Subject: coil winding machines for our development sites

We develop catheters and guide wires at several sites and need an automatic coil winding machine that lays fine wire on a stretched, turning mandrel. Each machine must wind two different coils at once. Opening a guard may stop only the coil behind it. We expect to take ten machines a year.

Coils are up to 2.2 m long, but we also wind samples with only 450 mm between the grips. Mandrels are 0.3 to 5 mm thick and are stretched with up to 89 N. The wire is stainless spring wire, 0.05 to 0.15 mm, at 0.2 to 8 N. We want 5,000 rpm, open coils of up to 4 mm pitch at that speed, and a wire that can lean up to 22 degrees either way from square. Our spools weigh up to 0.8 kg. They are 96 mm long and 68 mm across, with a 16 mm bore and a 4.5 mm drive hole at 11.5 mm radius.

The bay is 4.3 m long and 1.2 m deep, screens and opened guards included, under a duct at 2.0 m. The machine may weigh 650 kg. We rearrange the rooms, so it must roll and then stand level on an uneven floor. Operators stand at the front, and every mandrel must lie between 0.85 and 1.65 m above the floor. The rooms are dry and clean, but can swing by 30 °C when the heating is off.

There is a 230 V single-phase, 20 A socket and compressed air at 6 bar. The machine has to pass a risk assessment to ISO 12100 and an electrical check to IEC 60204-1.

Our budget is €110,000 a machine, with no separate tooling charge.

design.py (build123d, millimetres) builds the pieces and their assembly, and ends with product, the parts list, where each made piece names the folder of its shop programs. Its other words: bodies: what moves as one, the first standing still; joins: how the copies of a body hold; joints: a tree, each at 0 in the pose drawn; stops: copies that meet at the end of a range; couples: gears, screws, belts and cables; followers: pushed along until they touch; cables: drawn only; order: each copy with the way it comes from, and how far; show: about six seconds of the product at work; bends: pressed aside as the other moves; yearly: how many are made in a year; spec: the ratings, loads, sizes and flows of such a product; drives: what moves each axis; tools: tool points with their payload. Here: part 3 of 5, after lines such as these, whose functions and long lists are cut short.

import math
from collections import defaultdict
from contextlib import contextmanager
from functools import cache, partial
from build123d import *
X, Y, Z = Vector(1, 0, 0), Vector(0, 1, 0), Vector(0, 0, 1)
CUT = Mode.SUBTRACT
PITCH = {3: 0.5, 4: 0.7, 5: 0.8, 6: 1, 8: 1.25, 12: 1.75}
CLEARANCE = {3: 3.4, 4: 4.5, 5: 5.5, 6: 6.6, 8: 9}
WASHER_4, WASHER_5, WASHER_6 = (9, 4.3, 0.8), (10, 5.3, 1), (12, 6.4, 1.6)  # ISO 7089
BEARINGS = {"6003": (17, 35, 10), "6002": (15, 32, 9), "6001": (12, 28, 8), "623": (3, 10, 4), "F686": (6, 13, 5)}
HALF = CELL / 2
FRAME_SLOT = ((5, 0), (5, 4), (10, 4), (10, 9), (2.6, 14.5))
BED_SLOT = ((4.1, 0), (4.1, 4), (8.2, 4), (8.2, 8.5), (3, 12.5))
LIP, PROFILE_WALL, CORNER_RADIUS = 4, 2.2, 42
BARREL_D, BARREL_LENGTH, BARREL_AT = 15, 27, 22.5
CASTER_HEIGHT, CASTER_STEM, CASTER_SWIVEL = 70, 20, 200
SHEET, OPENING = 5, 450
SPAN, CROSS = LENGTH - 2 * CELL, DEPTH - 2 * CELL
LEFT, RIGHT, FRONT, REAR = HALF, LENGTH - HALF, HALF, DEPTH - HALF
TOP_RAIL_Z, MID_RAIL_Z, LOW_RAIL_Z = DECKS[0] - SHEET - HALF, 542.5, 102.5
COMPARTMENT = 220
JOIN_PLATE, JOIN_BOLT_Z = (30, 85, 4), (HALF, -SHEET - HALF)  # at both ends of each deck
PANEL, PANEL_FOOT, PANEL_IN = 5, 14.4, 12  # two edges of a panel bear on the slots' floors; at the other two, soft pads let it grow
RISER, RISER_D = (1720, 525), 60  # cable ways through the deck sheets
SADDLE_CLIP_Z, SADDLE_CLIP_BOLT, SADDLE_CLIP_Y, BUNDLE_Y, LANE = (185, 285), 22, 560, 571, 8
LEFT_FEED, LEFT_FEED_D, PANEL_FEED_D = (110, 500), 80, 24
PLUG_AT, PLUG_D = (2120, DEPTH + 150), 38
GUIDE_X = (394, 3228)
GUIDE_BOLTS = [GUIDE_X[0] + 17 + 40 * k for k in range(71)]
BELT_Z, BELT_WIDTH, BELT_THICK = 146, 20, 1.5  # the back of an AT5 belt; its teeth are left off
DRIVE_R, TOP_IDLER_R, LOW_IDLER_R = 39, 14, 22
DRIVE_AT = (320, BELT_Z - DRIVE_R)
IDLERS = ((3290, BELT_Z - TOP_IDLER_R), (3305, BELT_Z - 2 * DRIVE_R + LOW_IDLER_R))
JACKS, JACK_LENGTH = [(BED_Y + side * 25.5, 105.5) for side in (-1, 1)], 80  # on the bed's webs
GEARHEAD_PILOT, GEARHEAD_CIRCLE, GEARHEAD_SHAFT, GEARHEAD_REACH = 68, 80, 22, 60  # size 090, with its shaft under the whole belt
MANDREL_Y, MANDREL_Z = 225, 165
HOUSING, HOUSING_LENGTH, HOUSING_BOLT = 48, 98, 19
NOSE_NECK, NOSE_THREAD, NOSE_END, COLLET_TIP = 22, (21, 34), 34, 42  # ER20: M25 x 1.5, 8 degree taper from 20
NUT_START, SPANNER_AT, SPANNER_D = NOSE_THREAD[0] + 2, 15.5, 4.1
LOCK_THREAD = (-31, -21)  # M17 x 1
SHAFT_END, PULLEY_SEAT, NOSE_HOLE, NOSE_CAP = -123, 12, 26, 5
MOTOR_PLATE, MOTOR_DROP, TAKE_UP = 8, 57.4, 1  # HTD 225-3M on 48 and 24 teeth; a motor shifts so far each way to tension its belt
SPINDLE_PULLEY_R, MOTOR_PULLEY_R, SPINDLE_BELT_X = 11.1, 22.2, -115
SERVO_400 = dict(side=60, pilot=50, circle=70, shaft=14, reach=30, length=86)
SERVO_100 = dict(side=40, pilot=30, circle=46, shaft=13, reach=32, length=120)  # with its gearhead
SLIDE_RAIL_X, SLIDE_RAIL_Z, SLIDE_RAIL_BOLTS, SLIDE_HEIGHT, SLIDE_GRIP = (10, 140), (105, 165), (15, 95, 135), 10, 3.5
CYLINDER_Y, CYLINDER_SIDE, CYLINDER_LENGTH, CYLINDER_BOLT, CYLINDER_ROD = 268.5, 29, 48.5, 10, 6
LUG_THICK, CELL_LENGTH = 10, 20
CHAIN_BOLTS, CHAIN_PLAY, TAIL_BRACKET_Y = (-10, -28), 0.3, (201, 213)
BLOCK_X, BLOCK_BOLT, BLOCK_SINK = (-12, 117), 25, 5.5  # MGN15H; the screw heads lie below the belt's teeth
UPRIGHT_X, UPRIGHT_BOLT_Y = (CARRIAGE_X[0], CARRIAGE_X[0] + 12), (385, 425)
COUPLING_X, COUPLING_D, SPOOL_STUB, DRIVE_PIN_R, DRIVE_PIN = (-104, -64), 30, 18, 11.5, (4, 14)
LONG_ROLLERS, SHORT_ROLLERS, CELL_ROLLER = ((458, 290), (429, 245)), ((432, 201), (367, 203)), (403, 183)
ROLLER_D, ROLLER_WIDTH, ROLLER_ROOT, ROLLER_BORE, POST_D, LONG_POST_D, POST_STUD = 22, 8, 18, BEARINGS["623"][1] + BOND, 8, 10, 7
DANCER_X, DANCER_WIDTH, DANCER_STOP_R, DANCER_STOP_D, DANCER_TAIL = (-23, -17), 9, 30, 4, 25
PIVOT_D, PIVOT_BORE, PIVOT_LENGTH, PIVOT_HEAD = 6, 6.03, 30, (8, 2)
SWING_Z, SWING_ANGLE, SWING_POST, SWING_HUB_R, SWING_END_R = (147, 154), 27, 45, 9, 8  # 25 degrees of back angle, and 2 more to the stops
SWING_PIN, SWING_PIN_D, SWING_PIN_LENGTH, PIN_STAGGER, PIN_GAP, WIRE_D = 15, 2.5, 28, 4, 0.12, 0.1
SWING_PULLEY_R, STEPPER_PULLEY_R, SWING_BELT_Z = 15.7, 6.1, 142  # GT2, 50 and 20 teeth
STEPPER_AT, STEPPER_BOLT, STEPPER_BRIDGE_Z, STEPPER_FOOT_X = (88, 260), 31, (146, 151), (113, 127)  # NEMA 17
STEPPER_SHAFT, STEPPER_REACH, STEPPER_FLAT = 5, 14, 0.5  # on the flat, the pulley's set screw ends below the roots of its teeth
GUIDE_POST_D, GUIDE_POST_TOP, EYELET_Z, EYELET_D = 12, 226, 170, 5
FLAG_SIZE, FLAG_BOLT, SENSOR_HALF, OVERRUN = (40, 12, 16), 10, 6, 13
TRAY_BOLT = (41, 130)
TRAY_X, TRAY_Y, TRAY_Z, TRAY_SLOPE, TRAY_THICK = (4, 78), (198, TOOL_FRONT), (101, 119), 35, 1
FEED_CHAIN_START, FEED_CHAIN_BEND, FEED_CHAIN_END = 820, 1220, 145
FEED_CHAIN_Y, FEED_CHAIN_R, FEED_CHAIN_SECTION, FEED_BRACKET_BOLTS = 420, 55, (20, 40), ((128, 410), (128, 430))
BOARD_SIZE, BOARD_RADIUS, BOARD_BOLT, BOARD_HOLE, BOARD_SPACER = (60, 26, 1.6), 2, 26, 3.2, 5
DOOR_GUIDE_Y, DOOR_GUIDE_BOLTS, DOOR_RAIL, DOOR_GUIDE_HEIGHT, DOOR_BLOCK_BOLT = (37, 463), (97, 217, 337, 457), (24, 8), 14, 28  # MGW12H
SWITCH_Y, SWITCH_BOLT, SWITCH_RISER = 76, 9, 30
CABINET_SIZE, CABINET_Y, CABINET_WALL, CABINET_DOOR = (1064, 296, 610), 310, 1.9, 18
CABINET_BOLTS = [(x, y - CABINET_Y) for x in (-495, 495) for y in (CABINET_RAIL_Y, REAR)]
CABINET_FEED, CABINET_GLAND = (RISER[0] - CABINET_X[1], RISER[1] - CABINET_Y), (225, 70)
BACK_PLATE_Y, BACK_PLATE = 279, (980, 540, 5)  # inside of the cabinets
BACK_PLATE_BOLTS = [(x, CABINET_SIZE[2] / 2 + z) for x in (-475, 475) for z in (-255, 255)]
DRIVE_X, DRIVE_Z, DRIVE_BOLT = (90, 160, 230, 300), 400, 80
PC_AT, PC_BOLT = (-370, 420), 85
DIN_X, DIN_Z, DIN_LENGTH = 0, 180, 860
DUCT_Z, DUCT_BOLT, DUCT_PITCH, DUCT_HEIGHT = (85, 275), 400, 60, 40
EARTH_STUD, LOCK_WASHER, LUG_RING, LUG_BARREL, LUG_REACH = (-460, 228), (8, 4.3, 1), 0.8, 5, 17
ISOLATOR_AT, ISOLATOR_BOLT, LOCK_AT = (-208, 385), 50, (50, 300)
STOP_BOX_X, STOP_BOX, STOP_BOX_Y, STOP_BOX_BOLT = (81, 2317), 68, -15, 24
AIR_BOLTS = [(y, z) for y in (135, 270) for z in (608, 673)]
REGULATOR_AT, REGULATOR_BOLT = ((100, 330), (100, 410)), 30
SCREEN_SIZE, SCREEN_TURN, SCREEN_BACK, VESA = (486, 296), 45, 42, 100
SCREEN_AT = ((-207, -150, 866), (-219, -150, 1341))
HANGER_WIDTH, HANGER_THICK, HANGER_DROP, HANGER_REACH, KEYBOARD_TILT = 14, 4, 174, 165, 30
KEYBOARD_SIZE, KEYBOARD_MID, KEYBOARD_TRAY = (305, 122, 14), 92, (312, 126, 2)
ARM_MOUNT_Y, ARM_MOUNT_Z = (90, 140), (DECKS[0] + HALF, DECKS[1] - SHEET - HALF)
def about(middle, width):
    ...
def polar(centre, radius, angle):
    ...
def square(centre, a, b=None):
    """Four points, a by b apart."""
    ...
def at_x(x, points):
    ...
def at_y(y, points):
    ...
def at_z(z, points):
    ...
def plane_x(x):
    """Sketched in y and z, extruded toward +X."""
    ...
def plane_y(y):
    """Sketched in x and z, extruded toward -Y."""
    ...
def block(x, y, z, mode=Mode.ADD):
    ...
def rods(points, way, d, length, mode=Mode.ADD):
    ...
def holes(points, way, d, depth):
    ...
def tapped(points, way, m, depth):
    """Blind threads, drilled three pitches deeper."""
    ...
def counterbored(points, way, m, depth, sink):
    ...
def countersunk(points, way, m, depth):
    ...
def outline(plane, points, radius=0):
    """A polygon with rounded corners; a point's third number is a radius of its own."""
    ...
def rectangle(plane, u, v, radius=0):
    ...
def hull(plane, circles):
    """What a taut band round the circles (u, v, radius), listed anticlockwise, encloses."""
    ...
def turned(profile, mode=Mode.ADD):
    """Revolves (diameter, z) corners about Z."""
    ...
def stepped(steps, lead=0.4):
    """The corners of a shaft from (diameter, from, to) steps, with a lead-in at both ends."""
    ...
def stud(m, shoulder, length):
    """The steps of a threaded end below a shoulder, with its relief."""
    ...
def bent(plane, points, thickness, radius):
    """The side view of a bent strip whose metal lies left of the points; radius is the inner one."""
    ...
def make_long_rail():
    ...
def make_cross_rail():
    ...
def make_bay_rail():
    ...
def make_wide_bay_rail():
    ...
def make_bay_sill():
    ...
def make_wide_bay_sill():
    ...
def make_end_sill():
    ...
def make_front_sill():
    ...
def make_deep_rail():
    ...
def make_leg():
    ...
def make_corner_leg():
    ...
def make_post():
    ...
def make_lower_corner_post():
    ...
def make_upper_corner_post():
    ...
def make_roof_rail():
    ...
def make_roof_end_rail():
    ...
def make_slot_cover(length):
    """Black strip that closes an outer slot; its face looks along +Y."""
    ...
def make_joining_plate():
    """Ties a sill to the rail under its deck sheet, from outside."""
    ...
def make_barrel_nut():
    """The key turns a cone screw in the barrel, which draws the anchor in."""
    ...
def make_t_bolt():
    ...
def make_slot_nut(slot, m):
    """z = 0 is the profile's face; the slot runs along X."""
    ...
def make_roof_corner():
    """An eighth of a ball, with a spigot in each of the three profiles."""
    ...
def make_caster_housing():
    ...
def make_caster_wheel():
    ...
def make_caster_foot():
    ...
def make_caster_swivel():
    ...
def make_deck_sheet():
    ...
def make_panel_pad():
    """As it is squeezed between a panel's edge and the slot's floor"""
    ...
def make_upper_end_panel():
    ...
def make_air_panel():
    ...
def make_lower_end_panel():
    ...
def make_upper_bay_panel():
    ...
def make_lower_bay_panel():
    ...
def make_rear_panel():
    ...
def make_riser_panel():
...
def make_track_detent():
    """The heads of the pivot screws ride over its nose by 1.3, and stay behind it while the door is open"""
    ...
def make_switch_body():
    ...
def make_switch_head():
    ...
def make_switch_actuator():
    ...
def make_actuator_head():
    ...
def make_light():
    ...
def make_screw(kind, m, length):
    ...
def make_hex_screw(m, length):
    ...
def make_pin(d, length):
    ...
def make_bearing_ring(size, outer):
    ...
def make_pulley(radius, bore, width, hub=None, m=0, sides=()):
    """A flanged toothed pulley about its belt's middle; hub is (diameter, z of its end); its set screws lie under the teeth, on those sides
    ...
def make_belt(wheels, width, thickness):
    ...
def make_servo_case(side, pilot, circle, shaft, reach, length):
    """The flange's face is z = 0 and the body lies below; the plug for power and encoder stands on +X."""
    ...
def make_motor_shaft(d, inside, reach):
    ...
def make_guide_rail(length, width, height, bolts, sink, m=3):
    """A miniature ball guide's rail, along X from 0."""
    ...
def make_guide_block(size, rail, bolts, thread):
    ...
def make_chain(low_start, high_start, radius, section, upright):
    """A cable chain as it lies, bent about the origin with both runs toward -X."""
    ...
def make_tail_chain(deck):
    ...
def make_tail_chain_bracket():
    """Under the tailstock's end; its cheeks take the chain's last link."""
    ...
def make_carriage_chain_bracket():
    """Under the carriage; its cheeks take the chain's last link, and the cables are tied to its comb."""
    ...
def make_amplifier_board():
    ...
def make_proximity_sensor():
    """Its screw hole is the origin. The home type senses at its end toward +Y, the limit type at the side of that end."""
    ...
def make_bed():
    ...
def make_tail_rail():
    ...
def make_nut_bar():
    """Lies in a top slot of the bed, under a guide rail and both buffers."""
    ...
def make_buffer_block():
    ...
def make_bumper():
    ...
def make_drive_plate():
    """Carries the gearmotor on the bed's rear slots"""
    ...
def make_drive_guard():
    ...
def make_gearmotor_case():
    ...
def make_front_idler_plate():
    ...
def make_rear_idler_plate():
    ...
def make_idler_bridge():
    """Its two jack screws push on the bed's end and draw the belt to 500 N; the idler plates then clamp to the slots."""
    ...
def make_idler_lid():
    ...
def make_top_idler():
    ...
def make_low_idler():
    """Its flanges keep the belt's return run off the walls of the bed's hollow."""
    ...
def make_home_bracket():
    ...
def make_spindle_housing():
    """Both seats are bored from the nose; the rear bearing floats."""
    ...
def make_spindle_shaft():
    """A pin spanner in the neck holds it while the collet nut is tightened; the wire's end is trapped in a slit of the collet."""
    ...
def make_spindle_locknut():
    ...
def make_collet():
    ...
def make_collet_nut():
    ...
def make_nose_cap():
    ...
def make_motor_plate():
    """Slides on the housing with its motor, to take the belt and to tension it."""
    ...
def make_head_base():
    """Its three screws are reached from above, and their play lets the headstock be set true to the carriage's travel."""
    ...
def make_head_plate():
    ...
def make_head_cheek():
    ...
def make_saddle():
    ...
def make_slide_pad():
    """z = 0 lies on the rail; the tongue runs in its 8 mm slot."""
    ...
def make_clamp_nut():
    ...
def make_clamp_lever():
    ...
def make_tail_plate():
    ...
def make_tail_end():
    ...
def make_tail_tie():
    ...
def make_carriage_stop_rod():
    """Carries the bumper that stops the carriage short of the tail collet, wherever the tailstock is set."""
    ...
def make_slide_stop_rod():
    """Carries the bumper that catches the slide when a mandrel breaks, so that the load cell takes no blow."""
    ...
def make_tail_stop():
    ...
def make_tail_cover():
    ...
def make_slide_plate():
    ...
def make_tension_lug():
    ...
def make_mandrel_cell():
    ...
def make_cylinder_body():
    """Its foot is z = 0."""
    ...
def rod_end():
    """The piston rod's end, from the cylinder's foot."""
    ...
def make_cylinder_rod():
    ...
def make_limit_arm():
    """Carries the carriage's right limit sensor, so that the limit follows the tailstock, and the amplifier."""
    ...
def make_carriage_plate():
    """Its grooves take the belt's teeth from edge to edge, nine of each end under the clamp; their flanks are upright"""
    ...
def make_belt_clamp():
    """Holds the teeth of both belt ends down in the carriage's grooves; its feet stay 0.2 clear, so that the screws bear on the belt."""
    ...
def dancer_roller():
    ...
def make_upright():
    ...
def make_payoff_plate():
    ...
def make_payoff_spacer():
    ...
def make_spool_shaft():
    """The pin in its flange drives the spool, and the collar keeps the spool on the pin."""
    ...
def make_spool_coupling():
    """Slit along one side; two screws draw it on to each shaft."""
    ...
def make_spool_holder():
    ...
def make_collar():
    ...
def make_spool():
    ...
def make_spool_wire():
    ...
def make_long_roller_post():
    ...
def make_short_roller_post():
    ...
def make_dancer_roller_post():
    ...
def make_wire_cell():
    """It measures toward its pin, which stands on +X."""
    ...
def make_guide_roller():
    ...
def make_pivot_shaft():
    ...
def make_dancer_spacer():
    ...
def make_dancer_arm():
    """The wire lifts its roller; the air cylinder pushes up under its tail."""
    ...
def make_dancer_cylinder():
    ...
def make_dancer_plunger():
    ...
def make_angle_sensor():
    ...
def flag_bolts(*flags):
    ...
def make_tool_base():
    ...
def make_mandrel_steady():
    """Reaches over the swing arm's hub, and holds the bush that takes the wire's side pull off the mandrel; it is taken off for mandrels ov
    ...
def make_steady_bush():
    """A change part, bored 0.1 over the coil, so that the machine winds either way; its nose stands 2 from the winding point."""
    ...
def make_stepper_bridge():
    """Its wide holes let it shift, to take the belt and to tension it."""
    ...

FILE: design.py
def make_stepper_case():
    with BuildPart() as case:
        block(about(0, 42), about(0, 42), (-30, 0))
        chamfer(case.edges().filter_by(Axis.Z), 3)
        rods([(0, 0, 0)], Z, 22, 2)
        holes(at_z(0, square((0, 0), STEPPER_BOLT)), -Z, 3, 4.5)
        holes([(0, 0, 2)], -Z, 5.2, 22.2)
    return case.part


def make_stepper_shaft():
    with BuildPart() as shaft:
        turned(stepped([(STEPPER_SHAFT, -20, STEPPER_REACH)], 0.5))
        block(about(0, STEPPER_SHAFT), (STEPPER_SHAFT / 2 - STEPPER_FLAT, STEPPER_SHAFT), (3, STEPPER_REACH), CUT)
    return shaft.part


def swing_pins():
    """One stands behind the other, and they are bonded with a feeler between them; each size of wire has an arm of its own."""
    return list(zip(about(0, SWING_PIN_D + PIN_GAP), about(SWING_PIN, PIN_STAGGER)))


def make_swing_arm():
    """Turns about the winding point, and so sets the wire's back angle."""
    low, top = SWING_Z
    with BuildPart() as arm:
        extrude(hull(Plane.XY.offset(low), [(0, 0, SWING_HUB_R), (0, SWING_POST, SWING_END_R)]), top - low)
        holes([(0, 0, low)], Z, PIVOT_BORE, top - low)
        countersunk([(0, SWING_POST, low)], Z, 5, top - low)
        holes(at_z(low, swing_pins()), Z, SWING_PIN_D + 0.1, top - low)
        holes([(0, -SWING_HUB_R, (low + top) / 2)], Y, 3, SWING_HUB_R)
    return arm.part


def make_guide_post():
    """Turned until its eyelet faces the mandrel, and then drawn down from below."""
    foot = SWING_Z[1]
    with BuildPart() as post:
        turned(stepped([(GUIDE_POST_D, foot, GUIDE_POST_TOP - 10), (16, GUIDE_POST_TOP - 10, GUIDE_POST_TOP)]))
        tapped([(0, 0, foot)], Z, 5, 7)
        holes([(0, -GUIDE_POST_D / 2, EYELET_Z)], Y, EYELET_D + 0.1, GUIDE_POST_D)
    return post.part


def make_home_flag():
    """Passes 2 over the sensors. One trips home and then the left limit, the other the right limit."""
    length, width, height = FLAG_SIZE
    with BuildPart() as flag:
        block(about(0, length), about(0, width), (-height, 0))
        counterbored(at_z(-height, flag_bolts((0, 0))), Z, 4, height, 5)
    return flag.part


def make_drip_tray():
    """Catches lubricant and wire ends under the winding point."""
    (left, right), (near, far), (low, top), t = TRAY_X, TRAY_Y, TRAY_Z, TRAY_THICK
    run = (top - low) / math.tan(math.radians(TRAY_SLOPE))
    wall = [(left + 2, low + 2 * t), (right - 2, low + 2 * t), (right - 2, low + 5), (right + run - 2, top), (left - run + 2, top), (left + 2, low + 5)]
    with BuildPart() as tray:
        extrude(bent(plane_y(far - 3 * t), [(left - run, top), (left, low), (right, low), (right + run, top)], t, t), far - near - 6 * t)
        extrude(bent(plane_x(left + 2), [(near, low + 4), (near, low), (far, low), (far, low + 4)], t, t), right - left - 4)
        for y in (near + t, far):
            extrude(outline(plane_y(y), wall), t)
        extrude(outline(plane_y(far), [(TRAY_BOLT[0] - 14, top - 1), (TRAY_BOLT[0] + 14, top - 1), (TRAY_BOLT[0] + 8, TRAY_BOLT[1] + 6, 3), (TRAY_BOLT[0] - 8, TRAY_BOLT[1] + 6, 3)]), t)
        holes(at_y(far, [TRAY_BOLT]), -Y, CLEARANCE[4], t)
    return tray.part


# ================================================================ cabinets; origin under the middle of the doors' face
def make_cabinet():
    width, depth, height = CABINET_SIZE
    t = CABINET_WALL
    with BuildPart() as box:
        block(about(0, width), (CABINET_DOOR, depth), (0, height))
        block(about(0, width - 2 * t), (CABINET_DOOR + t, depth - t), (t, height - t), CUT)
        block(about(0, width - 40), (0, 30), (20, height - 20), CUT)
        rods(at_y(BACK_PLATE_Y + BACK_PLATE[2], BACK_PLATE_BOLTS), Y, 16, depth - BACK_PLATE_Y - BACK_PLATE[2] - 1)
        holes(at_y(BACK_PLATE_Y + BACK_PLATE[2], BACK_PLATE_BOLTS), Y, 6, 9.5)
        holes(at_z(0, CABINET_BOLTS), Z, CLEARANCE[8], t)
        holes(at_z(height, [CABINET_FEED]), -Z, RISER_D, t)
        holes(at_x(width / 2, [CABINET_GLAND]), -X, 20, t)
    return box.part


def make_cabinet_door(bores=()):
    width, _, height = CABINET_SIZE
    with BuildPart() as door:
        block(about(0, width / 2 - 6), (0, CABINET_DOOR), (2, height - 2))
        fillet(door.edges().group_by(Axis.Y)[0], 2.5)
        block(about(0, width / 2 - 6 - 2 * CABINET_WALL), (CABINET_WALL, CABINET_DOOR), (2 + CABINET_WALL, height - 2 - CABINET_WALL), CUT)
        for x, z in bores:
            holes([(x + width / 4, 0, z)], Y, 12, CABINET_WALL)
    return door.part


def make_cabinet_lock():
    with BuildPart() as lock:
        turned([(0, 0), (24, 0), (24, 2), (20, 5), (14, 5), (14, 2), (0, 2)])
        block(about(0, 10), about(0, 2.5), (2, 5))
    return lock.part


def drive_bolt_points():
    return [(x, DRIVE_Z + side * DRIVE_BOLT) for x in DRIVE_X for side in (-1, 1)]


def pc_bolts():
    return [(PC_AT[0], PC_AT[1] + side * PC_BOLT) for side in (-1, 1)]


def isolator_bolts():
    return [(ISOLATOR_AT[0], ISOLATOR_AT[1] + side * ISOLATOR_BOLT) for side in (-1, 1)]


def din_bolts():
    return [(x, DIN_Z) for x in about(DIN_X, DIN_LENGTH - 30)]


def duct_bolts(z):
    return [(x, z) for x in about(0, 2 * DUCT_BOLT)]

def make_back_plate():
    width, height, thick = BACK_PLATE
    bolts = drive_bolt_points() + pc_bolts() + isolator_bolts() + din_bolts() + duct_bolts(DUCT_Z[0]) + duct_bolts(DUCT_Z[1]) + [EARTH_STUD]
    with BuildPart() as plate:
        extrude(rectangle(plane_y(BACK_PLATE_Y + thick), about(0, width), about(CABINET_SIZE[2] / 2, height), 5), thick)
        holes(at_y(BACK_PLATE_Y, BACK_PLATE_BOLTS), Y, 8, thick)
        holes(at_y(BACK_PLATE_Y, bolts), Y, 4, thick)
    return plate.part


def make_plate_unit(width, height, depth, bolt, sockets):
    """A unit that is screwed to the back plate, which is y = 0, with a column of sockets on its face."""
    with BuildPart() as unit:
        block(about(0, width), (-depth, 0), about(0, height))
        block(about(0, width), (-2, 0), about(0, 2 * bolt + 14))
        holes([(0, 0, z) for z in about(0, 2 * bolt)], -Y, CLEARANCE[4], 2)
        with Locations((0, -depth, 0)), Locations(*[(0, 0, height * ((k + 0.5) / sockets - 0.5)) for k in range(sockets)]):
            Box(0.45 * width, 12, 0.6 * height / sockets, mode=CUT)
    return unit.part


def make_isolator():
    with BuildPart() as isolator:
        block(about(0, 70), (-75, 0), about(0, 80))
        block(about(0, 30), (-2, 0), about(0, 2 * ISOLATOR_BOLT + 14))
        block(about(0, 6), (-BACK_PLATE_Y, -75), about(0, 6))
        holes([(0, 0, z) for z in about(0, 2 * ISOLATOR_BOLT)], -Y, CLEARANCE[4], 2)
    return isolator.part


def make_isolator_dial():
    with BuildPart() as dial:
        turned(stepped([(76, 0, 12)], 2))
    return dial.part


def make_isolator_handle():
    with BuildPart() as handle:
        turned(stepped([(56, 12, 34)], 3))
        extrude(hull(Plane.XY.offset(26), [(0, 0, 24), (0, -62, 17)]), 20)
        extrude(rectangle(Plane.XY.offset(30), about(0, 32), (-132, -55), 9), 16)
    return handle.part


def make_din_rail():
    """Top-hat rail to EN 60715, 35 x 7.5."""
    half = [(13.5, 0), (13.5, 6.5), (17.5, 6.5), (17.5, 7.5), (12.5, 7.5), (12.5, 1)]
    with BuildPart() as rail:
        extrude(outline(plane_x(-DIN_LENGTH / 2), [(-y, z) for z, y in half] + [(-y, -z) for z, y in half[::-1]]), DIN_LENGTH)
        holes([(x - DIN_X, 0, 0) for x, _ in din_bolts()], -Y, CLEARANCE[4], 1)
    return rail.part


def make_rail_unit(width, height, depth, poles):
    """A unit that clips on the top-hat rail, with a row of terminals above and below its face."""
    with BuildPart() as unit:
        block(about(0, width), (-depth + 18, -3), about(0, height))
        block(about(0, width), (-depth, -depth + 18), about(0, 0.55 * height))
        block(about(0, width), (-7.5, 0), about(0, 35), CUT)
        holes([(width * ((k + 0.5) / poles - 0.5), 18 - depth, side * 0.39 * height) for k in range(poles) for side in (-1, 1)], Y, 5, 6)
    return unit.part


def make_wire_duct():
    length = 2 * DUCT_BOLT + 40
    with BuildPart() as duct:
        block(about(0, length), (-60, 0), about(0, DUCT_HEIGHT))
        block(about(0, length), (-60, -2), about(0, DUCT_HEIGHT - 4), CUT)
        with Locations(*[(DUCT_PITCH * k, -40, 0) for k in range(-6, 7)]):
            Box(14, 50, 50, mode=CUT)
        with BuildSketch(plane_y(0)), Locations(*[(x, 0) for x in about(0, 2 * DUCT_BOLT)]):
            SlotCenterToCenter(2, CLEARANCE[4])
        extrude(amount=2, mode=CUT)
    return duct.part


def make_earth_lug():
    outside, bore, _ = LOCK_WASHER
    with BuildPart() as lug:
        extrude(hull(Plane.XY, [(0, 0, outside / 2), (outside, 0, LUG_BARREL / 2)]), LUG_RING)
        rods([(LUG_REACH, 0, LUG_BARREL / 2 + LUG_RING / 4)], -X, LUG_BARREL, LUG_REACH - outside)
        holes([(0, 0, 0)], Z, bore, LUG_RING)
    return lug.part


def make_gland():
    with BuildPart() as gland:
        turned(stepped([(20, -8, 0), (27, 0, 6), (24, 6, 28)], 1))
        holes([(0, 0, -8)], Z, 12, 36)
    return gland.part


def make_mains_plug():
    """NEMA L6-20P: three blades on a 21 circle; the cord enters at z = 0."""
    with BuildPart() as plug:
        turned([(0, 0), (22, 0), (26, 18), (PLUG_D, 24), (PLUG_D, 70), (0, 70)])
        with Locations((0, 0, 70)), PolarLocations(10.5, 3):
            Box(1.6, 8, 36)
    return plug.part


def make_blanking_plug():
    with BuildPart() as plug:
        turned(stepped([(20, -8, 0), (25, 0, 1.5)], 0.4))
    return plug.part


# ================================================================ operator's controls and air
def make_stop_box():
    """Hangs under the front rail; y = 0 is the lid's face."""
    with BuildPart() as box:
        extrude(rectangle(plane_y(62), about(0, STOP_BOX), (-STOP_BOX, 0), 4), 46)
        holes([(x, FRONT - STOP_BOX_Y, 0) for x in about(0, 2 * STOP_BOX_BOLT)], -Z, CLEARANCE[5], STOP_BOX)
        holes([(x, FRONT - STOP_BOX_Y, -STOP_BOX) for x in about(0, 2 * STOP_BOX_BOLT)], Z, 10, STOP_BOX - 5)
    return box.part


def make_stop_lid():
    with BuildPart() as lid:
        extrude(rectangle(plane_y(16), about(0, STOP_BOX), (-STOP_BOX, 0), 4), 16)
        holes(at_y(0, square((0, -STOP_BOX / 2), 54)), Y, 7, 4)
    return lid.part


def make_stop_button():
    with BuildPart() as button:
        turned([(0, 0), (28, 0), (28, 20), (40, 22), (40, 31), (32, 35), (0, 37)])
    return button.part


def make_reset_button():
    with BuildPart() as button:
        turned(stepped([(22.3, -35, 0), (29, 0, 10), (23, 10, 24)], 1))
        extrude(rectangle(Plane.XY, about(0, 31), (-16, 34), 2), 2)
    return button.part


def make_air_unit():
    """Filter, regulator and dump valve on one bracket."""
    (near, low), (far, high) = AIR_BOLTS[0], AIR_BOLTS[-1]
    with BuildPart() as unit:
        block((-8, 0), (near - 10, far + 10), (low - 10, high + 10))
        block((-55, -8), (near + 8, far - 8), (low + 10, high - 10))
        rods([(-32, y, low + 10) for y in (near + 32, far - 32)], -Z, 36, 42)
        rods([(-32, near + 32, high - 10)], Z, 30, 45)
        holes(at_x(0, AIR_BOLTS), -X, 4, 8)
    return unit.part


def make_regulator():
    with BuildPart() as regulator:
        block(about(0, 2 * REGULATOR_BOLT + 14), about(0, 40), (0, 3))
        block(about(0, 44), about(0, 44), (3, 80))
        holes([(x, 0, 0) for x in about(0, 2 * REGULATOR_BOLT)], Z, CLEARANCE[4], 3)
    return regulator.part


# ================================================================ screens; origin in the middle of the glass, which looks along -Y
def make_screen():
    width, height = SCREEN_SIZE
    with BuildPart() as screen:
        extrude(rectangle(plane_y(22), about(0, width), about(0, height), 12), 22)
        extrude(rectangle(plane_y(SCREEN_BACK), about(0, 320), about(0, 210), 25), SCREEN_BACK - 22)
        block(about(0, width - 46), (0, 1), about(2, height - 48), CUT)
        holes(at_y(SCREEN_BACK, square((0, 0), VESA)), -Y, 4, 10)  # VESA 100
    return screen.part


def make_screen_glass():
    with BuildPart() as glass:
        block(about(0, SCREEN_SIZE[0] - 49), (0.2, 1), about(2, SCREEN_SIZE[1] - 51))
    return glass.part


def tray_place():
    """The top of the hangers' sloping ends, under the keyboard's middle."""
    return Pos(0, SCREEN_BACK, -HANGER_DROP) * Rot(KEYBOARD_TILT, 0, 0) * Pos(0, -KEYBOARD_MID, 0)


def make_keyboard_hanger():
    knee = (SCREEN_BACK, -HANGER_DROP)
    with BuildPart() as hanger:
        extrude(bent(plane_x(-HANGER_WIDTH / 2), [(SCREEN_BACK, VESA / 2 + 10), knee, polar(knee, HANGER_REACH, 180 + KEYBOARD_TILT)], HANGER_THICK, 6), HANGER_WIDTH)
        holes([(0, SCREEN_BACK, z) for z in about(0, VESA)], Y, CLEARANCE[4], HANGER_THICK)
        holes([tray_place().position], -Plane(tray_place()).z_dir, CLEARANCE[4], HANGER_THICK)
    return hanger.part


def make_keyboard_tray():
    width, depth, thick = KEYBOARD_TRAY
    with BuildPart() as tray:
        extrude(rectangle(Plane.XY, about(0, width), about(0, depth), 5), thick)
        holes([(x, 0, 0) for x in about(0, VESA)], Z, CLEARANCE[4], thick)
    return tray.part


def make_keyboard():
    width, depth, height = KEYBOARD_SIZE
    keys = [(19 * (k - 7) + 4 * (row % 2), 19 * row - 24, height) for row in range(4) for k in range(15)] + [(19 * k, -43, height) for k in (-7, -6, -5, -4, 3, 4, 5, 6, 7)]
    with BuildPart() as keyboard:
        extrude(rectangle(Plane.XY, about(0, width), about(0, depth), 6), height)
        with Locations(*keys):
            Box(15, 15, 9)
        with Locations((-9.5, -43, height)):
            Box(110, 15, 9)
        with Locations((122, 51, height)):
            Sphere(7)
        holes([(x, 0, 0) for x in about(0, VESA)], Z, 4, 8)
    return keyboard.part


def screen_place(deck):
    return Pos(*SCREEN_AT[deck]) * Rot(0, 0, SCREEN_TURN)


def make_screen_arm():
    """A bought double arm: two wall mounts, their links and the tie between their heads."""
    back = SCREEN_BACK + HANGER_THICK
    knuckles = ((-20, 44, 874, 94), (-20, 44, 1180, 100))
    with BuildPart() as arm:
        heads = []
        for deck, (mount, (x, y, low, tall)) in enumerate(zip(ARM_MOUNT_Z, knuckles)):
            place = screen_place(deck)
            way = Plane(place).y_dir
            block((-10, 0), (ARM_MOUNT_Y[0] - 25, ARM_MOUNT_Y[1] + 15), about(mount, 44))
            block((-30, -4), (y, ARM_MOUNT_Y[0] - 12), sorted((mount + (-20, 20)[deck], low + tall / 2)))
            rods([(x, y, low)], Z, 34, tall)
            with Locations(place * Pos(0, back + 2, 0)):
                Box(VESA + 20, 4, VESA + 20)
            rods([(place * Pos(0, back + 2, 0)).position], way, 44, 70)
            heads.append((place * Pos(0, back + 58, 0)).position)
            knee = (place * Pos(SCREEN_SIZE[0] / 2 + 15, back + 50, low + tall / 2 - SCREEN_AT[deck][2])).position
            for end in (Vector(x, y, low + tall / 2), heads[-1]):
                rods([knee], (end - knee).normalized(), 28, (end - knee).length)
            rods([knee - Z * 25], Z, 36, 50)
            holes([(0, y, mount) for y in ARM_MOUNT_Y], -X, CLEARANCE[8], 10)
            holes([(place * Pos(u, back, v)).position for u, v in square((0, 0), VESA)], way, CLEARANCE[4], 4)
        side = Plane(screen_place(0)).x_dir
        elbow = Vector(heads[0].X, heads[0].Y, 1085) + side * 58
        for head in heads:
            rods([head], (elbow - head).normalized(), 36, (elbow - head).length)
        with Locations(elbow):
            Sphere(26)
    return arm.part


# ================================================================ the list of pieces
MAKERS, PIECES = {}, {}
PROFILE, PLATE, SHEET_ALLOY, STAINLESS = "aluminium 6063-T6", "aluminium 6061-T6", "aluminium 5052-H32", "stainless steel 303"
BRIGHT, ANODISED, BLACK, GRAPHITE = "aluminium", "anodised aluminium", "#202025 anodised aluminium", "#323138 anodised aluminium"
GLOSS_BLACK, CABINET_GREY = "#0e0d10 plastic", "#8e9492 paint"


def made(name, maker, material, finish, **more):
    MAKERS[name] = maker
    PIECES[name] = {"folder": name.lower().replace(" ", "_"), "material": material, "finish": finish, **more}


def bought(name, maker, sold_as, material, finish, *sizes, **more):
    MAKERS[name] = partial(maker, *sizes)
    PIECES[name] = {"bought": sold_as, "material": material, "finish": finish, **more}


def standard(name, maker, sold_as, *sizes, **more):
    MAKERS[name] = partial(maker, *sizes)
    PIECES[name] = {"bought": sold_as, **more}


def threads(m, points, way, length, male=False, pitch=None):
    return [{"male": male, "d": m, "pitch": pitch or PITCH[m], "from": list(p), "to": list(Vector(p) + way * length)} for p in points]


def stud_thread(m, shoulder, length):
    _, start, end = stud(m, shoulder, length)[0]
    return threads(m, [(0, 0, start)], Z, end - start, True)


def radial_threads(m, bore, radius, sides=(-1,)):
    return [thread for side in sides for thread in threads(m, [(0, side * bore / 2, 0)], Y * side, radius - bore / 2)]


ORIGIN = [(0, 0, 0)]
ROOF_PANES = ("Roof pane A", "Roof pane B", "Roof pane C", "Roof pane D", "Roof pane E")
COVERED = {SPAN: "Long", CROSS: "End", (CROSS - JOIN_PLATE[0]) / 2: "Half", COMPARTMENT: "Sill", OPENING: "Post", TOP_RAIL_Z - HALF - CASTER_HEIGHT: "Leg"}

# Frame
made("Long rail", make_long_rail, PROFILE, ANODISED)
made("Cross rail", make_cross_rail, PROFILE, ANODISED)
made("Bay rail", make_bay_rail, PROFILE, ANODISED)
made("Wide bay rail", make_wide_bay_rail, PROFILE, ANODISED)
made("Bay sill", make_bay_sill, PROFILE, ANODISED)
made("Wide bay sill", make_wide_bay_sill, PROFILE, ANODISED)
made("End sill", make_end_sill, PROFILE, ANODISED)
made("Front sill", make_front_sill, PROFILE, ANODISED)
made("Lower corner post", make_lower_corner_post, PROFILE, ANODISED)
made("Upper corner post", make_upper_corner_post, PROFILE, ANODISED)
made("Roof rail", make_roof_rail, PROFILE, ANODISED)
made("Roof end rail", make_roof_end_rail, PROFILE, ANODISED)
made("Deep rail", make_deep_rail, PROFILE, ANODISED)
made("Leg", make_leg, PROFILE, ANODISED)
made("Corner leg", make_corner_leg, PROFILE, ANODISED)
made("Post", make_post, PROFILE, ANODISED)
made("Deck sheet", make_deck_sheet, SHEET_ALLOY, BRIGHT)
made("Joining plate", make_joining_plate, SHEET_ALLOY, ANODISED)
for length, name in COVERED.items():
    bought(f"{name} slot cover", make_slot_cover, f"cover strip for slot 10, {length:.0f} long", "PVC", "black plastic", length)
bought("Barrel nut", make_barrel_nut, "barrel with cone screw for quick connector, slot 10", "steel", "zinc steel", threads=threads(8, [(0, 0, 14)], Z, BARREL_D))
bought("T-bolt", make_t_bolt, "anchor 8 x 36 for quick connector, slot 10, serrated to bond the profiles", "steel", "zinc steel", threads=threads(8, [(0, 0, 8)], Z, 24, True))
for name, slot, sizes in (("Frame", FRAME_SLOT, (4, 5, 8)), ("Bed", BED_SLOT, (4, 6))):
    for m in sizes:
        bought(f"{name} nut M{m}", make_slot_nut, f"slot nut M{m} for slot {2 * slot[0][0]:.0f}", "steel", "zinc steel", slot, m, threads=threads(m, [(0, 0, -0.5)], -Z, slot[3][1] - 0.7))
bought("Roof corner", make_roof_corner, "round corner for 45 profile, with three expanding clamp spigots", "PA6-GF30", "black plastic")
CASTER = "levelling caster 70 high, M12 stem, 250 kg"
bought("Caster housing", make_caster_housing, CASTER, "aluminium A380", "#d9d6cc paint")
bought("Caster thumbwheel", make_caster_wheel, CASTER, "PA6", "#b3261e plastic")
bought("Caster foot", make_caster_foot, CASTER, "PA6", "black plastic")
bought("Caster swivel", make_caster_swivel, CASTER, "steel", "zinc steel", threads=threads(12, [(0, 0, CASTER_HEIGHT)], Z, CASTER_STEM, True))
made("Upper end panel", make_upper_end_panel, "acrylic", GLOSS_BLACK)
made("Air panel", make_air_panel, "acrylic", GLOSS_BLACK)
made("Lower end panel", make_lower_end_panel, "acrylic", GLOSS_BLACK)
made("Upper bay panel", make_upper_bay_panel, "acrylic", GLOSS_BLACK)
made("Lower bay panel", make_lower_bay_panel, "acrylic", GLOSS_BLACK)
made("Rear panel", make_rear_panel, "PC", GLOSS_BLACK)
made("Riser panel", make_riser_panel, "PC", GLOSS_BLACK)
made("Wide rear panel", make_wide_rear_panel, "PC", GLOSS_BLACK)
made("Left panel", make_left_panel, SHEET_ALLOY, BLACK)
made("Hatch cover", make_hatch_cover, SHEET_ALLOY, BLACK)
made("Front panel", make_front_panel, "PC", GLOSS_BLACK)
made("Button panel", make_button_panel, "PC", GLOSS_BLACK)
made("Roof pane A", make_roof_pane_a, "PC", "clear")
made("Roof pane B", make_roof_pane_b, "PC", "clear")
made("Roof pane C", make_roof_pane_c, "PC", "clear")
made("Roof pane D", make_roof_pane_d, "PC", "clear")
made("Roof pane E", make_roof_pane_e, "PC", "clear")
made("End pane", make_end_pane, "PC", "clear")
made("Partition", make_partition, "PC", GLOSS_BLACK)
bought("Panel pad", make_panel_pad, "self-adhesive sponge rubber pad 40 x 5 x 3.5", "rubber EPDM", "black rubber")
for name, hole in (("Panel", PANEL_FEED_D), ("Riser", RISER_D), ("Compartment", LEFT_FEED_D)):
    bought(f"{name} grommet", make_grommet, f"push-in rubber grommet for a {hole} hole", "rubber EPDM", "black rubber", hole, PANEL)
bought("Cabinet grommet", make_cabinet_grommet, f"membrane cable entry for a {RISER_D} hole, 25 cables, IP54", "rubber EPDM", "black rubber")
bought("Slot grommet", make_slot_grommet, "push-in rubber grommet for a 70 x 16 slot", "rubber EPDM", "black rubber")
bought("Cable saddle", make_cable_saddle, "cable saddle 34 x 22, M4 inserts", "PA6", "black plastic", threads=threads(4, [(x, 0, 0) for x in about(0, 2 * SADDLE_CLIP_BOLT)], -Y, 10))

# Guard doors
made("Door bar", make_door_bar, PROFILE, ANODISED)
made("Door top", make_door_top, PROFILE, ANODISED)
made("Door stile", make_door_stile, PROFILE, ANODISED)
made("Door pane", make_door_pane, "PC", "clear")
made("Gap pane", make_gap_pane, "PC", "clear")
made("Post strip", make_post_strip, "PC", "clear")
made("Door handle", make_door_handle, "stainless steel 304", "stainless steel")
made("Door track", make_door_track, PLATE, BRIGHT)
made("Track block", make_track_block, PLATE, BRIGHT)
made("Door wheel", make_door_wheel, "acetal (POM)", "white plastic")
made("Short pivot bush", make_short_pivot_bush, STAINLESS, "stainless steel")
made("Carrier link", make_carrier_link, "stainless steel 304", "stainless steel")
made("Carrier bar", make_carrier_bar, PLATE, BRIGHT)
made("Carrier spacer", make_carrier_spacer, PLATE, BRIGHT)
DAMPER, GUIDE_12 = "one-way rotary vane damper 8 N m, hollow shaft 14", "linear ball guide MGW12H"
bought("Door damper", make_damper_case, DAMPER, "zinc", "zinc steel", grams=120)
bought("Door damper shaft", make_damper_rotor, DAMPER, "steel", "stainless steel")
bought("Door rail", make_guide_rail, GUIDE_12, "steel", "steel", DOOR_GUIDE_Y[1] - DOOR_GUIDE_Y[0], *DOOR_RAIL, [y - DOOR_GUIDE_Y[0] for y in DOOR_GUIDE_BOLTS], 4.5, 4, grams=630)
bought("Door block", make_guide_block, GUIDE_12, "steel", "steel", (60.4, 40, 3.4, DOOR_GUIDE_HEIGHT), DOOR_RAIL, (DOOR_BLOCK_BOLT, DOOR_BLOCK_BOLT), 3.6, grams=103,
       threads=threads(3, at_z(DOOR_GUIDE_HEIGHT, square((0, 0), DOOR_BLOCK_BOLT)), -Z, 3.6))
bought("Pane screw", make_screw, "flanged button head screw ISO 7380-2 M4x25", "steel", "stainless steel", "Flange", 4, 25, threads=threads(4, ORIGIN, -Z, 25, True))
made("Short wheel axle", make_short_wheel_axle, STAINLESS, "stainless steel")
made("Long wheel axle", make_long_wheel_axle, STAINLESS, "stainless steel")
standard("Washer", make_bush, "ISO7089 M6", *WASHER_6)
standard("Washer M4", make_bush, "ISO7089 M4", *WASHER_4)
standard("Washer M5", make_bush, "ISO7089 M5", *WASHER_5)
bought("Door cap", make_door_cap, "push-in end cap for 30 profile", "rubber EPDM", "black plastic")
bought("Door detent", make_door_detent, "peg for rubber door holder, 10, M6 steel stud", "PA6", "white plastic", threads=threads(6, ORIGIN, -Z, SHEET, True))
bought("Door catch", make_door_catch, "rubber door holder, socket for a 10 peg", "rubber EPDM", "white plastic")
bought("Track detent", make_track_detent, "set screw M5 with rubber nose", "rubber NBR", "black rubber", threads=threads(5, ORIGIN, Z, 13.5, True))
GUARD_SWITCH = "coded guard switch 24 V, two channels, on its riser"
bought("Switch riser", make_switch_body, GUARD_SWITCH, "PA6", "black plastic", threads=threads(4, [(x, 0, 0) for x in about(0, 2 * SWITCH_BOLT)], Z, 12))
bought("Switch head", make_switch_head, GUARD_SWITCH, "ABS", "#d8203a plastic")
bought("Switch actuator", make_switch_actuator, "coded actuator for guard switch", "ABS", "black plastic")
bought("Actuator head", make_actuator_head, "coded actuator for guard switch", "ABS", "#d8203a plastic")
bought("Light bar", make_light, "LED bar 24 V 18 W", "aluminium 6063-T6", "white plastic", grams=600)

# Bed and carriage drive
made("Bed", make_bed, PROFILE, ANODISED)
made("Tail rail", make_tail_rail, PROFILE, ANODISED)
made("Nut bar", make_nut_bar, "stainless steel 304", "stainless steel")
made("Buffer block", make_buffer_block, PLATE, BRIGHT)
made("Drive plate", make_drive_plate, PLATE, BLACK)
made("Drive guard", make_drive_guard, SHEET_ALLOY, BLACK)
made("Front idler plate", make_front_idler_plate, PLATE, BRIGHT)
made("Rear idler plate", make_rear_idler_plate, PLATE, BRIGHT)
made("Idler bridge", make_idler_bridge, PLATE, BRIGHT)
made("Idler lid", make_idler_lid, SHEET_ALLOY, BLACK)
made("Top idler", make_top_idler, STAINLESS, "stainless steel")
made("Low idler", make_low_idler, STAINLESS, "stainless steel")
made("Home bracket", make_home_bracket, PLATE, BLACK)
GUIDE_15, GUIDE_9 = "linear ball guide MGN15H, two blocks", "linear ball guide MGN9H"
bought("Guide rail", make_guide_rail, GUIDE_15, "steel", "steel", GUIDE_X[1] - GUIDE_X[0], 15, 10, [x - GUIDE_X[0] for x in GUIDE_BOLTS], 4.5, grams=3000)
bought("Guide block", make_guide_block, GUIDE_15, "steel", "steel", (59, 32, 4, 16), (15, 10), (BLOCK_BOLT, BLOCK_BOLT), 4, grams=92, threads=threads(3, at_z(16, square((0, 0), BLOCK_BOLT)), -Z, 4))
bought("Bumper", make_bumper, "rubber bumper 10x10, 70 Shore A, M4 stud", "rubber NBR", "black rubber", threads=threads(4, ORIGIN, -Z, 8, True))
GEARMOTOR = "AC servo motor 230 V 750 W, 17 bit encoder, with planetary gearbox 090, 10:1, keyed shaft 22 x 60, 3 kN radial"
bought("Gearmotor", make_gearmotor_case, GEARMOTOR, "steel", "black paint", grams=5300, threads=threads(6, at_z(0, [polar((0, 0), GEARHEAD_CIRCLE / 2, 45 + 90 * k) for k in range(4)]), -Z, 12))
bought("Gearmotor shaft", make_motor_shaft, GEARMOTOR, "steel", "steel", GEARHEAD_SHAFT, 40, GEARHEAD_REACH, grams=290)
bought("Drive pulley", make_pulley, "pulley AT5, 50 teeth, with keyed clamp hub 22", "aluminium 6061-T6", BRIGHT, DRIVE_R, GEARHEAD_SHAFT, BELT_WIDTH + 2, (44, 32))
standard("Jack screw", make_hex_screw, f"ISO4017 M6x{JACK_LENGTH}", 6, JACK_LENGTH)
bought("Carriage belt", make_belt, "toothed belt 20 AT5, steel cord", "TPU", "#3c3c40 plastic", ((*DRIVE_AT, DRIVE_R), (*IDLERS[1], LOW_IDLER_R), (*IDLERS[0], TOP_IDLER_R)), BELT_WIDTH, BELT_THICK)
bought("Proximity sensor", make_proximity_sensor, "inductive proximity sensor 24 V, end sensing, 4 mm range", "PBT-GF30", "black plastic")
bought("Limit sensor", make_proximity_sensor, "inductive proximity sensor 24 V, side sensing, 4 mm range", "PBT-GF30", "black plastic")
bought("Carriage chain", make_chain, "cable chain 20 x 40, R55, with its fixed end bracket and tie comb", "PA6", "black plastic", FEED_CHAIN_START - FEED_CHAIN_BEND, FEED_CHAIN_END - FEED_CHAIN_BEND, FEED_CHAIN_R, FEED_CHAIN_SECTION, True,
       threads=threads(5, [(FEED_CHAIN_START - FEED_CHAIN_BEND + x, -FEED_CHAIN_R - FEED_CHAIN_SECTION[0] / 2, 0) for x in CHAIN_BOLTS], Y, 5))
bought("Carriage chain bracket", make_carriage_chain_bracket, "moving end bracket for a 20 x 40 energy carrier, with tie comb", "steel", "zinc steel")
bought("Tail chain bracket", make_tail_chain_bracket, "moving end bracket for a 15 x 27 energy carrier", "PA6-GF30", "black plastic")
for deck, name in enumerate(("Lower", "Upper")):
    bought(f"{name} tail chain", make_tail_chain, "cable chain 15 x 27, R18, with tie combs", "PA6", "#2a2a2e plastic", deck)
for size in BEARINGS:
    for name, outer in (("inner", False), ("outer", True)):
        if size == "F686":
            bought(f"Bearing {size} {name}", make_bearing_ring, "flanged ball bearing F686ZZ", "steel", "steel", size, outer)
        else:
            standard(f"Bearing {size} {name}", make_bearing_ring, f"BEARING {size}", size, outer)

# Spindles, headstock and tailstock
made("Spindle housing", make_spindle_housing, PLATE, BLACK)
made("Spindle shaft", make_spindle_shaft, "alloy steel 42CrMo4", "steel",
     threads=threads(25, [(0, 0, NOSE_THREAD[0])], Z, NOSE_THREAD[1] - NOSE_THREAD[0], True, 1.5) + threads(17, [(0, 0, LOCK_THREAD[0])], Z, LOCK_THREAD[1] - LOCK_THREAD[0], True, 1))
made("Nose cap", make_nose_cap, PLATE, BLACK)
made("Motor plate", make_motor_plate, PLATE, BLACK)
bought("Spindle locknut", make_spindle_locknut, "shaft locknut KM3, M17x1", "steel", "steel", threads=threads(17, [(0, 0, -28)], Z, 5.5, pitch=1))
bought("Collet", make_collet, "collet ER20, 1 mm", "steel", "steel")
bought("Collet nut", make_collet_nut, "collet nut ER20, M25x1.5, balanced", "steel", "blackened steel", threads=threads(25, [(0, 0, NUT_START)], Z, 12, pitch=1.5))
# The payoff's gearhead carries the spool in its own bearings, and brings the spool's inertia down to a ninth.
for name, servo, watts, gearing, grams, rotor in (("Spindle", SERVO_400, 400, "", 1100, 65), ("Payoff", SERVO_100, 100, ", with planetary gearbox 3:1, 700 N radial", 850, 60)):
    sold_as = f"AC servo motor 230 V {watts} W, {servo['side']} flange, 17 bit encoder{gearing}"
    bought(f"{name} motor", make_servo_case, sold_as, "steel", "#3a3a3e paint", *servo.values(), grams=grams)
    bought(f"{name} motor shaft", make_motor_shaft, sold_as, "steel", "steel", servo["shaft"], 30, servo["reach"], grams=rotor)
bought("Spindle pulley", make_pulley, "pulley HTD 3M, 24 teeth, bore 12, tapped for two M4 set screws", "aluminium 6061-T6", BRIGHT, SPINDLE_PULLEY_R, PULLEY_SEAT, 11, (18, -HOUSING_LENGTH - SPINDLE_BELT_X), 4, (-1, 1),
       threads=radial_threads(4, PULLEY_SEAT, SPINDLE_PULLEY_R, (-1, 1)))
bought("Motor pulley", make_pulley, "pulley HTD 3M, 48 teeth, with clamp bush 14", "aluminium 6061-T6", BRIGHT, MOTOR_PULLEY_R, SERVO_400["shaft"], 11)
bought("Spindle belt", make_belt, "toothed belt HTD 225-3M-9", "rubber CR", "black rubber", ((0, 0, SPINDLE_PULLEY_R), (0, -MOTOR_DROP, MOTOR_PULLEY_R)), 9, 1.3)
made("Head base", make_head_base, PLATE, BRIGHT)
made("Head plate", make_head_plate, PLATE, BLACK)
made("Head cheek", make_head_cheek, PLATE, BLACK)
made("Saddle", make_saddle, PLATE, BLACK)
made("Slide pad", make_slide_pad, "acetal (POM)", "white plastic")
made("Tail plate", make_tail_plate, PLATE, GRAPHITE)
made("Tail end", make_tail_end, PLATE, BLACK)
made("Tail tie", make_tail_tie, PLATE, BRIGHT)
made("Carriage stop rod", make_carriage_stop_rod, PLATE, BRIGHT)
made("Slide stop rod", make_slide_stop_rod, PLATE, BRIGHT)
made("Tail cover", make_tail_cover, SHEET_ALLOY, BLACK)
made("Slide plate", make_slide_plate, PLATE, BRIGHT)
made("Tension lug", make_tension_lug, PLATE, BRIGHT)
made("Limit arm", make_limit_arm, SHEET_ALLOY, BRIGHT)

made("Tail stop", make_tail_stop, PLATE, BRIGHT)
bought("Clamp nut", make_clamp_nut, "long slot nut M6 for slot 8", "steel", "zinc steel", threads=threads(6, [(0, 0, -LIP)], -Z, 4.3))
bought("Clamp lever", make_clamp_lever, "adjustable clamp lever M6x22", "zinc", "black paint", threads=threads(6, ORIGIN, -Z, 22, True))
bought("Slide rail", make_guide_rail, GUIDE_9, "steel", "steel", SLIDE_RAIL_X[1] - SLIDE_RAIL_X[0], 9, 6.5, [x - SLIDE_RAIL_X[0] for x in SLIDE_RAIL_BOLTS], 3.5, grams=49)
bought("Slide block", make_guide_block, GUIDE_9, "steel", "steel", (40, 20, 2, SLIDE_HEIGHT), (9, 6.5), (16, 15), 3, grams=26, threads=threads(3, at_z(SLIDE_HEIGHT, square((0, 0), 16, 15)), -Z, 3))
CYLINDER = "low-friction compact air cylinder 16 x 30, rod 6, with exhaust throttle"
bought("Tension cylinder", make_cylinder_body, CYLINDER, "aluminium 6061-T6", BRIGHT, grams=85, threads=threads(3, [(s * CYLINDER_BOLT, s * CYLINDER_BOLT, 0) for s in (-1, 1)], Z, 8))
bought("Tension rod", make_cylinder_rod, CYLINDER, "steel", "steel", threads=threads(4, [(0, 0, rod_end())], -Z, 9))
bought("Mandrel load cell", make_mandrel_cell, "in-line load cell 100 N, 2 mV/V, M4 studs", "steel", "stainless steel", threads=threads(4, ORIGIN, -Z, 7, True) + threads(4, [(0, 0, CELL_LENGTH)], Z, 7, True))
made("Amplifier board", make_amplifier_board, "FR4", "green plastic")
bought("Board spacer", make_bush, "nylon spacer 3.2 x 6 x 5", "PA6", "white plastic", 6, 3.2, BOARD_SPACER)

# Carriage, payoff and wire guide
made("Carriage plate", make_carriage_plate, PLATE, BLACK)
made("Belt clamp", make_belt_clamp, PLATE, BLACK)
made("Upright", make_upright, PLATE, BLACK, threads=threads(4, at_x(UPRIGHT_X[0], SHORT_ROLLERS), X, UPRIGHT_X[1] - UPRIGHT_X[0]))
made("Payoff plate", make_payoff_plate, PLATE, BLACK)
made("Payoff spacer", make_payoff_spacer, PLATE, BLACK)
made("Spool shaft", make_spool_shaft, STAINLESS, "stainless steel")
made("Spool holder", make_spool_holder, "acetal (POM)", "white plastic")
bought("Spool coupling", make_spool_coupling, "rigid clamp coupling 13 to 16, 30 x 40", "aluminium 7075-T6", BRIGHT)
bought("Drive pin", make_pin, "hardened dowel pin 4 x 14", "steel", "steel", *DRIVE_PIN)
bought("Spool collar", make_collar, "clamp collar 16", "steel", "stainless steel")
bought("Spool", make_spool, "spool of 0.1 stainless wire", "ABS", "#ebe6d6 plastic", prop=True)
bought("Spool wire", make_spool_wire, "spool of 0.1 stainless wire", "steel", "stainless steel", prop=True)
made("Long roller post", make_long_roller_post, STAINLESS, "stainless steel")
made("Short roller post", make_short_roller_post, STAINLESS, "stainless steel", threads=stud_thread(4, UPRIGHT_X[1], POST_STUD))
made("Dancer roller post", make_dancer_roller_post, STAINLESS, "stainless steel", threads=stud_thread(4, DANCER_X[1], POST_STUD))
bought("Wire load cell", make_wire_cell, "radial force sensor 20 N, 2 mV/V, M4 foot with locating pin", "steel", "black paint",
       threads=threads(4, [(0, 0, UPRIGHT_X[1])], Z, 9) + threads(3, [(0, 0, -2)], -Z, 7))
made("Guide roller", make_guide_roller, PLATE, "#c9b195 anodised aluminium")
made("Pivot shaft", make_pivot_shaft, "alloy steel 42CrMo4", "steel")
made("Dancer spacer", make_dancer_spacer, STAINLESS, "stainless steel")
made("Dancer arm", make_dancer_arm, PLATE, BLACK, threads=threads(4, at_x(DANCER_X[0], [dancer_roller()]), X, DANCER_X[1] - DANCER_X[0]))
DASHPOT = "glass-bore air cylinder 10 x 14"
bought("Dancer cylinder", make_dancer_cylinder, DASHPOT, "aluminium 6061-T6", "#cfc4b0 paint")
bought("Dancer plunger", make_dancer_plunger, DASHPOT, "steel", "steel")
bought("Angle sensor", make_angle_sensor, "Hall angle sensor 24 V, 0-10 V", "PBT-GF30", "black plastic")
standard("Magnet", make_pin, "MAGNET 6x3", 6, 3)
bought("Dancer stop", make_pin, "hardened dowel pin 4 x 28", "steel", "steel", DANCER_STOP_D, 28)
made("Tool base", make_tool_base, PLATE, GRAPHITE)
bought("Swing stop", make_pin, "hardened dowel pin 4 x 28", "steel", "steel", DANCER_STOP_D, 28)
made("Mandrel steady", make_mandrel_steady, PLATE, BLACK)
bought("Steady bush", make_steady_bush, "carbide wire guide die 1.3 in a steel case 12 x 14", "steel", "steel")
made("Stepper bridge", make_stepper_bridge, PLATE, GRAPHITE)
made("Swing arm", make_swing_arm, PLATE, BLACK)
made("Guide post", make_guide_post, STAINLESS, "blackened steel")
made("Home flag", make_home_flag, "mild steel S235", "blackened steel")
made("Drip tray", make_drip_tray, "stainless steel 304", "stainless steel")
STEPPER = "closed-loop stepper motor NEMA 17, 24 V 1 A, 0.2 N m, with encoder and D-cut shaft"
bought("Angle motor", make_stepper_case, STEPPER, "steel", "#45434b paint", grams=220, threads=threads(3, at_z(0, square((0, 0), STEPPER_BOLT)), -Z, 4.5))
bought("Angle motor shaft", make_stepper_shaft, STEPPER, "steel", "steel")
bought("Angle pulley", make_pulley, "pulley GT2, 20 teeth, bore 5, no hub, tapped for an M3 set screw", "aluminium 6061-T6", BRIGHT, STEPPER_PULLEY_R, 5, 7, None, 3, (-1,),
       threads=radial_threads(3, 5, STEPPER_PULLEY_R))
bought("Swing pulley", make_pulley, "pulley GT2, 50 teeth, bore 6, no hub, tapped for an M3 set screw", "aluminium 6061-T6", BLACK, SWING_PULLEY_R, PIVOT_D, 7, (12, SWING_Z[0] - SWING_BELT_Z), 3, (-1,),
       threads=radial_threads(3, PIVOT_D, SWING_PULLEY_R))
bought("Swing belt", make_belt, "toothed belt GT2, 260 x 6", "rubber CR", "black rubber", ((0, MANDREL_Y, SWING_PULLEY_R), (*STEPPER_AT, STEPPER_PULLEY_R)), 6, 0.8)
bought("Guide pin", make_pin, "lapped carbide pin 2.5x28", "steel", "steel", SWING_PIN_D, SWING_PIN_LENGTH)
bought("Eyelet", make_bush, "ceramic wire eyelet 5 x 12", "ceramic", "white plastic", EYELET_D, 2, GUIDE_POST_D)

# Cabinets and controls
ENCLOSURE = "two-door steel enclosure 1064 x 610 x 296, doors with earth straps"
bought("Cabinet", make_cabinet, ENCLOSURE, "steel", CABINET_GREY, threads=threads(6, at_y(BACK_PLATE_Y + BACK_PLATE[2], BACK_PLATE_BOLTS), Y, 9.5))
bought("Cabinet door", make_cabinet_door, ENCLOSURE, "steel", CABINET_GREY)
bought("Isolator door", make_cabinet_door, ENCLOSURE, "steel", CABINET_GREY, [ISOLATOR_AT])
bought("Cabinet lock", make_cabinet_lock, ENCLOSURE, "zinc", "chrome")
made("Back plate", make_back_plate, SHEET_ALLOY, BRIGHT)
for name, watts, width, grams in (("Spindle drive", 400, 45, 900), ("Carriage drive", 750, 60, 1400), ("Payoff drive", 100, 40, 800)):
    bought(name, make_plate_unit, f"servo drive 230 V {watts} W, with safe torque off and braking resistor", "PC V0", "#2f3236 plastic", width, 140, 130, DRIVE_BOLT, 4, grams=grams)
bought("Computer", make_plate_unit, "fanless industrial PC 24 V 40 W", "aluminium 6063-T6", "dark grey paint", 150, 150, 60, PC_BOLT, 3, grams=1500)
ISOLATOR = "door-coupled isolator 2 pole 32 A with pistol handle"
bought("Isolator", make_isolator, ISOLATOR, "PC V0", "grey plastic", grams=450)
bought("Isolator dial", make_isolator_dial, ISOLATOR, "PC", "#e8b90f plastic")
bought("Isolator handle", make_isolator_handle, ISOLATOR, "PC", "#c41a2d plastic")
bought("Top-hat rail", make_din_rail, "top-hat rail 35 x 7.5", "steel", "zinc steel")
bought("Wire duct", make_wire_duct, "slotted wire duct 40 x 60", "PVC", "grey plastic")
RAIL_UNITS = (("Terminals", "terminal blocks 4 mm2 with earth terminals", (60, 60, 50, 8), 130, "grey plastic"),
              ("Breakers", "circuit breakers 2 pole C10 and C4", (72, 85, 70, 4), 420, "white plastic"),
              ("Mains filter", "mains filter 250 V 10 A", (50, 110, 80, 3), 500, "zinc steel"),
              ("Contactors", "pair of contactors 12 A, 24 V coil, mirror contacts", (90, 80, 90, 6), 700, "dark grey plastic"),
              ("Safety relay", "safety relay 24 V, two-channel stop and guard circuits, each with manual reset and delayed contacts", (45, 100, 110, 6), 300, "yellow plastic"),
              ("Power supply", "power supply 230 V to 24 V 10 A", (60, 120, 115, 4), 900, "aluminium"),
              ("Fuses", "seven fuse terminals for the 24 V branches, 1 to 4 A", (44, 70, 70, 7), 120, "grey plastic"),
              ("Motion controller", "motion controller 24 V, 5 axes, EtherCAT", (110, 100, 90, 8), 600, "dark grey plastic"),
              ("Input output block", "input and output terminals 24 V, 16 digital and 6 analogue", (100, 100, 70, 8), 400, "light grey plastic"),
              ("Stepper drive", "closed-loop stepper drive 24 V 2 A, with safe torque off", (30, 100, 80, 3), 200, "black plastic"))
for name, sold_as, sizes, grams, finish in RAIL_UNITS:
    bought(name, make_rail_unit, sold_as + ", with rail clip", "PC V0", finish, *sizes, grams=grams)
bought("Earth lock washer", make_bush, "serrated lock washer DIN 6798 M4", "steel", "zinc steel", *LOCK_WASHER)
bought("Earth lug", make_earth_lug, "tinned crimp ring lug M4, 2.5 mm2", "copper", "zinc steel")
bought("Mains gland", make_gland, "cable gland M20 with clamp nut", "PA6", "black plastic")
bought("Mains plug", make_mains_plug, "mains plug NEMA L6-20P, 250 V 20 A", "PA6", "black plastic", grams=130)
bought("Blanking plug", make_blanking_plug, "blanking plug M20 with clamp nut", "PA6", "black plastic")
STOP_STATION = "emergency stop station, four normally closed contacts"
bought("Stop box", make_stop_box, STOP_STATION, "PC", "#c9c9c4 plastic", grams=130)
bought("Stop lid", make_stop_lid, STOP_STATION, "PC", "#ecc414 plastic", grams=45)
bought("Stop button", make_stop_button, STOP_STATION, "PC", "#c41a35 plastic")
bought("Reset button", make_reset_button, "push button 22 mm, 24 V, with clamp collar", "PC", "#1668c4 plastic")
bought("Air unit", make_air_unit, "air filter, regulator and 24 V dump valve, 10 bar", "aluminium A380", "grey paint", grams=800, threads=threads(4, at_x(0, AIR_BOLTS), -X, 8))
bought("Air regulator", make_regulator, "proportional pressure regulator 24 V, 0-6 bar", "aluminium A380", "light grey paint", grams=250)
SCREEN = "touch screen 20 inch, 24 V 20 W, VESA 100"
bought("Screen", make_screen, SCREEN, "ABS", "#0c0c0e plastic", grams=4600, threads=threads(4, at_y(SCREEN_BACK, square((0, 0), VESA)), -Y, 10))
bought("Screen glass", make_screen_glass, SCREEN, "glass", "#28282a plastic")
bought("Screen arm", make_screen_arm, "double screen arm with two wall mounts, VESA 100", "aluminium A380", "aluminium", grams=4500)
bought("Keyboard", make_keyboard, "USB keyboard with trackball, M4 inserts", "ABS", "#232326 plastic", grams=600, threads=threads(4, [(x, 0, 0) for x in about(0, VESA)], Z, 8))
made("Keyboard hanger", make_keyboard_hanger, "structural steel S355", "black paint")
made("Keyboard tray", make_keyboard_tray, SHEET_ALLOY, BLACK)


# ================================================================ where each copy sits, and in what order it is fitted
PLACES, BODIES, STEPS = defaultdict(list), defaultdict(list, frame=[]), [[]]
JOINS, JOINTS, COUPLES, FOLLOWERS, STOPS, BENDS, DRIVES, TOOLS, CABLES = ([] for _ in range(9))
SCREW_STANDARD = {"Cap": "ISO4762", "Button": "ISO7380", "Sunk": "ISO10642", "Set": "ISO4026"}
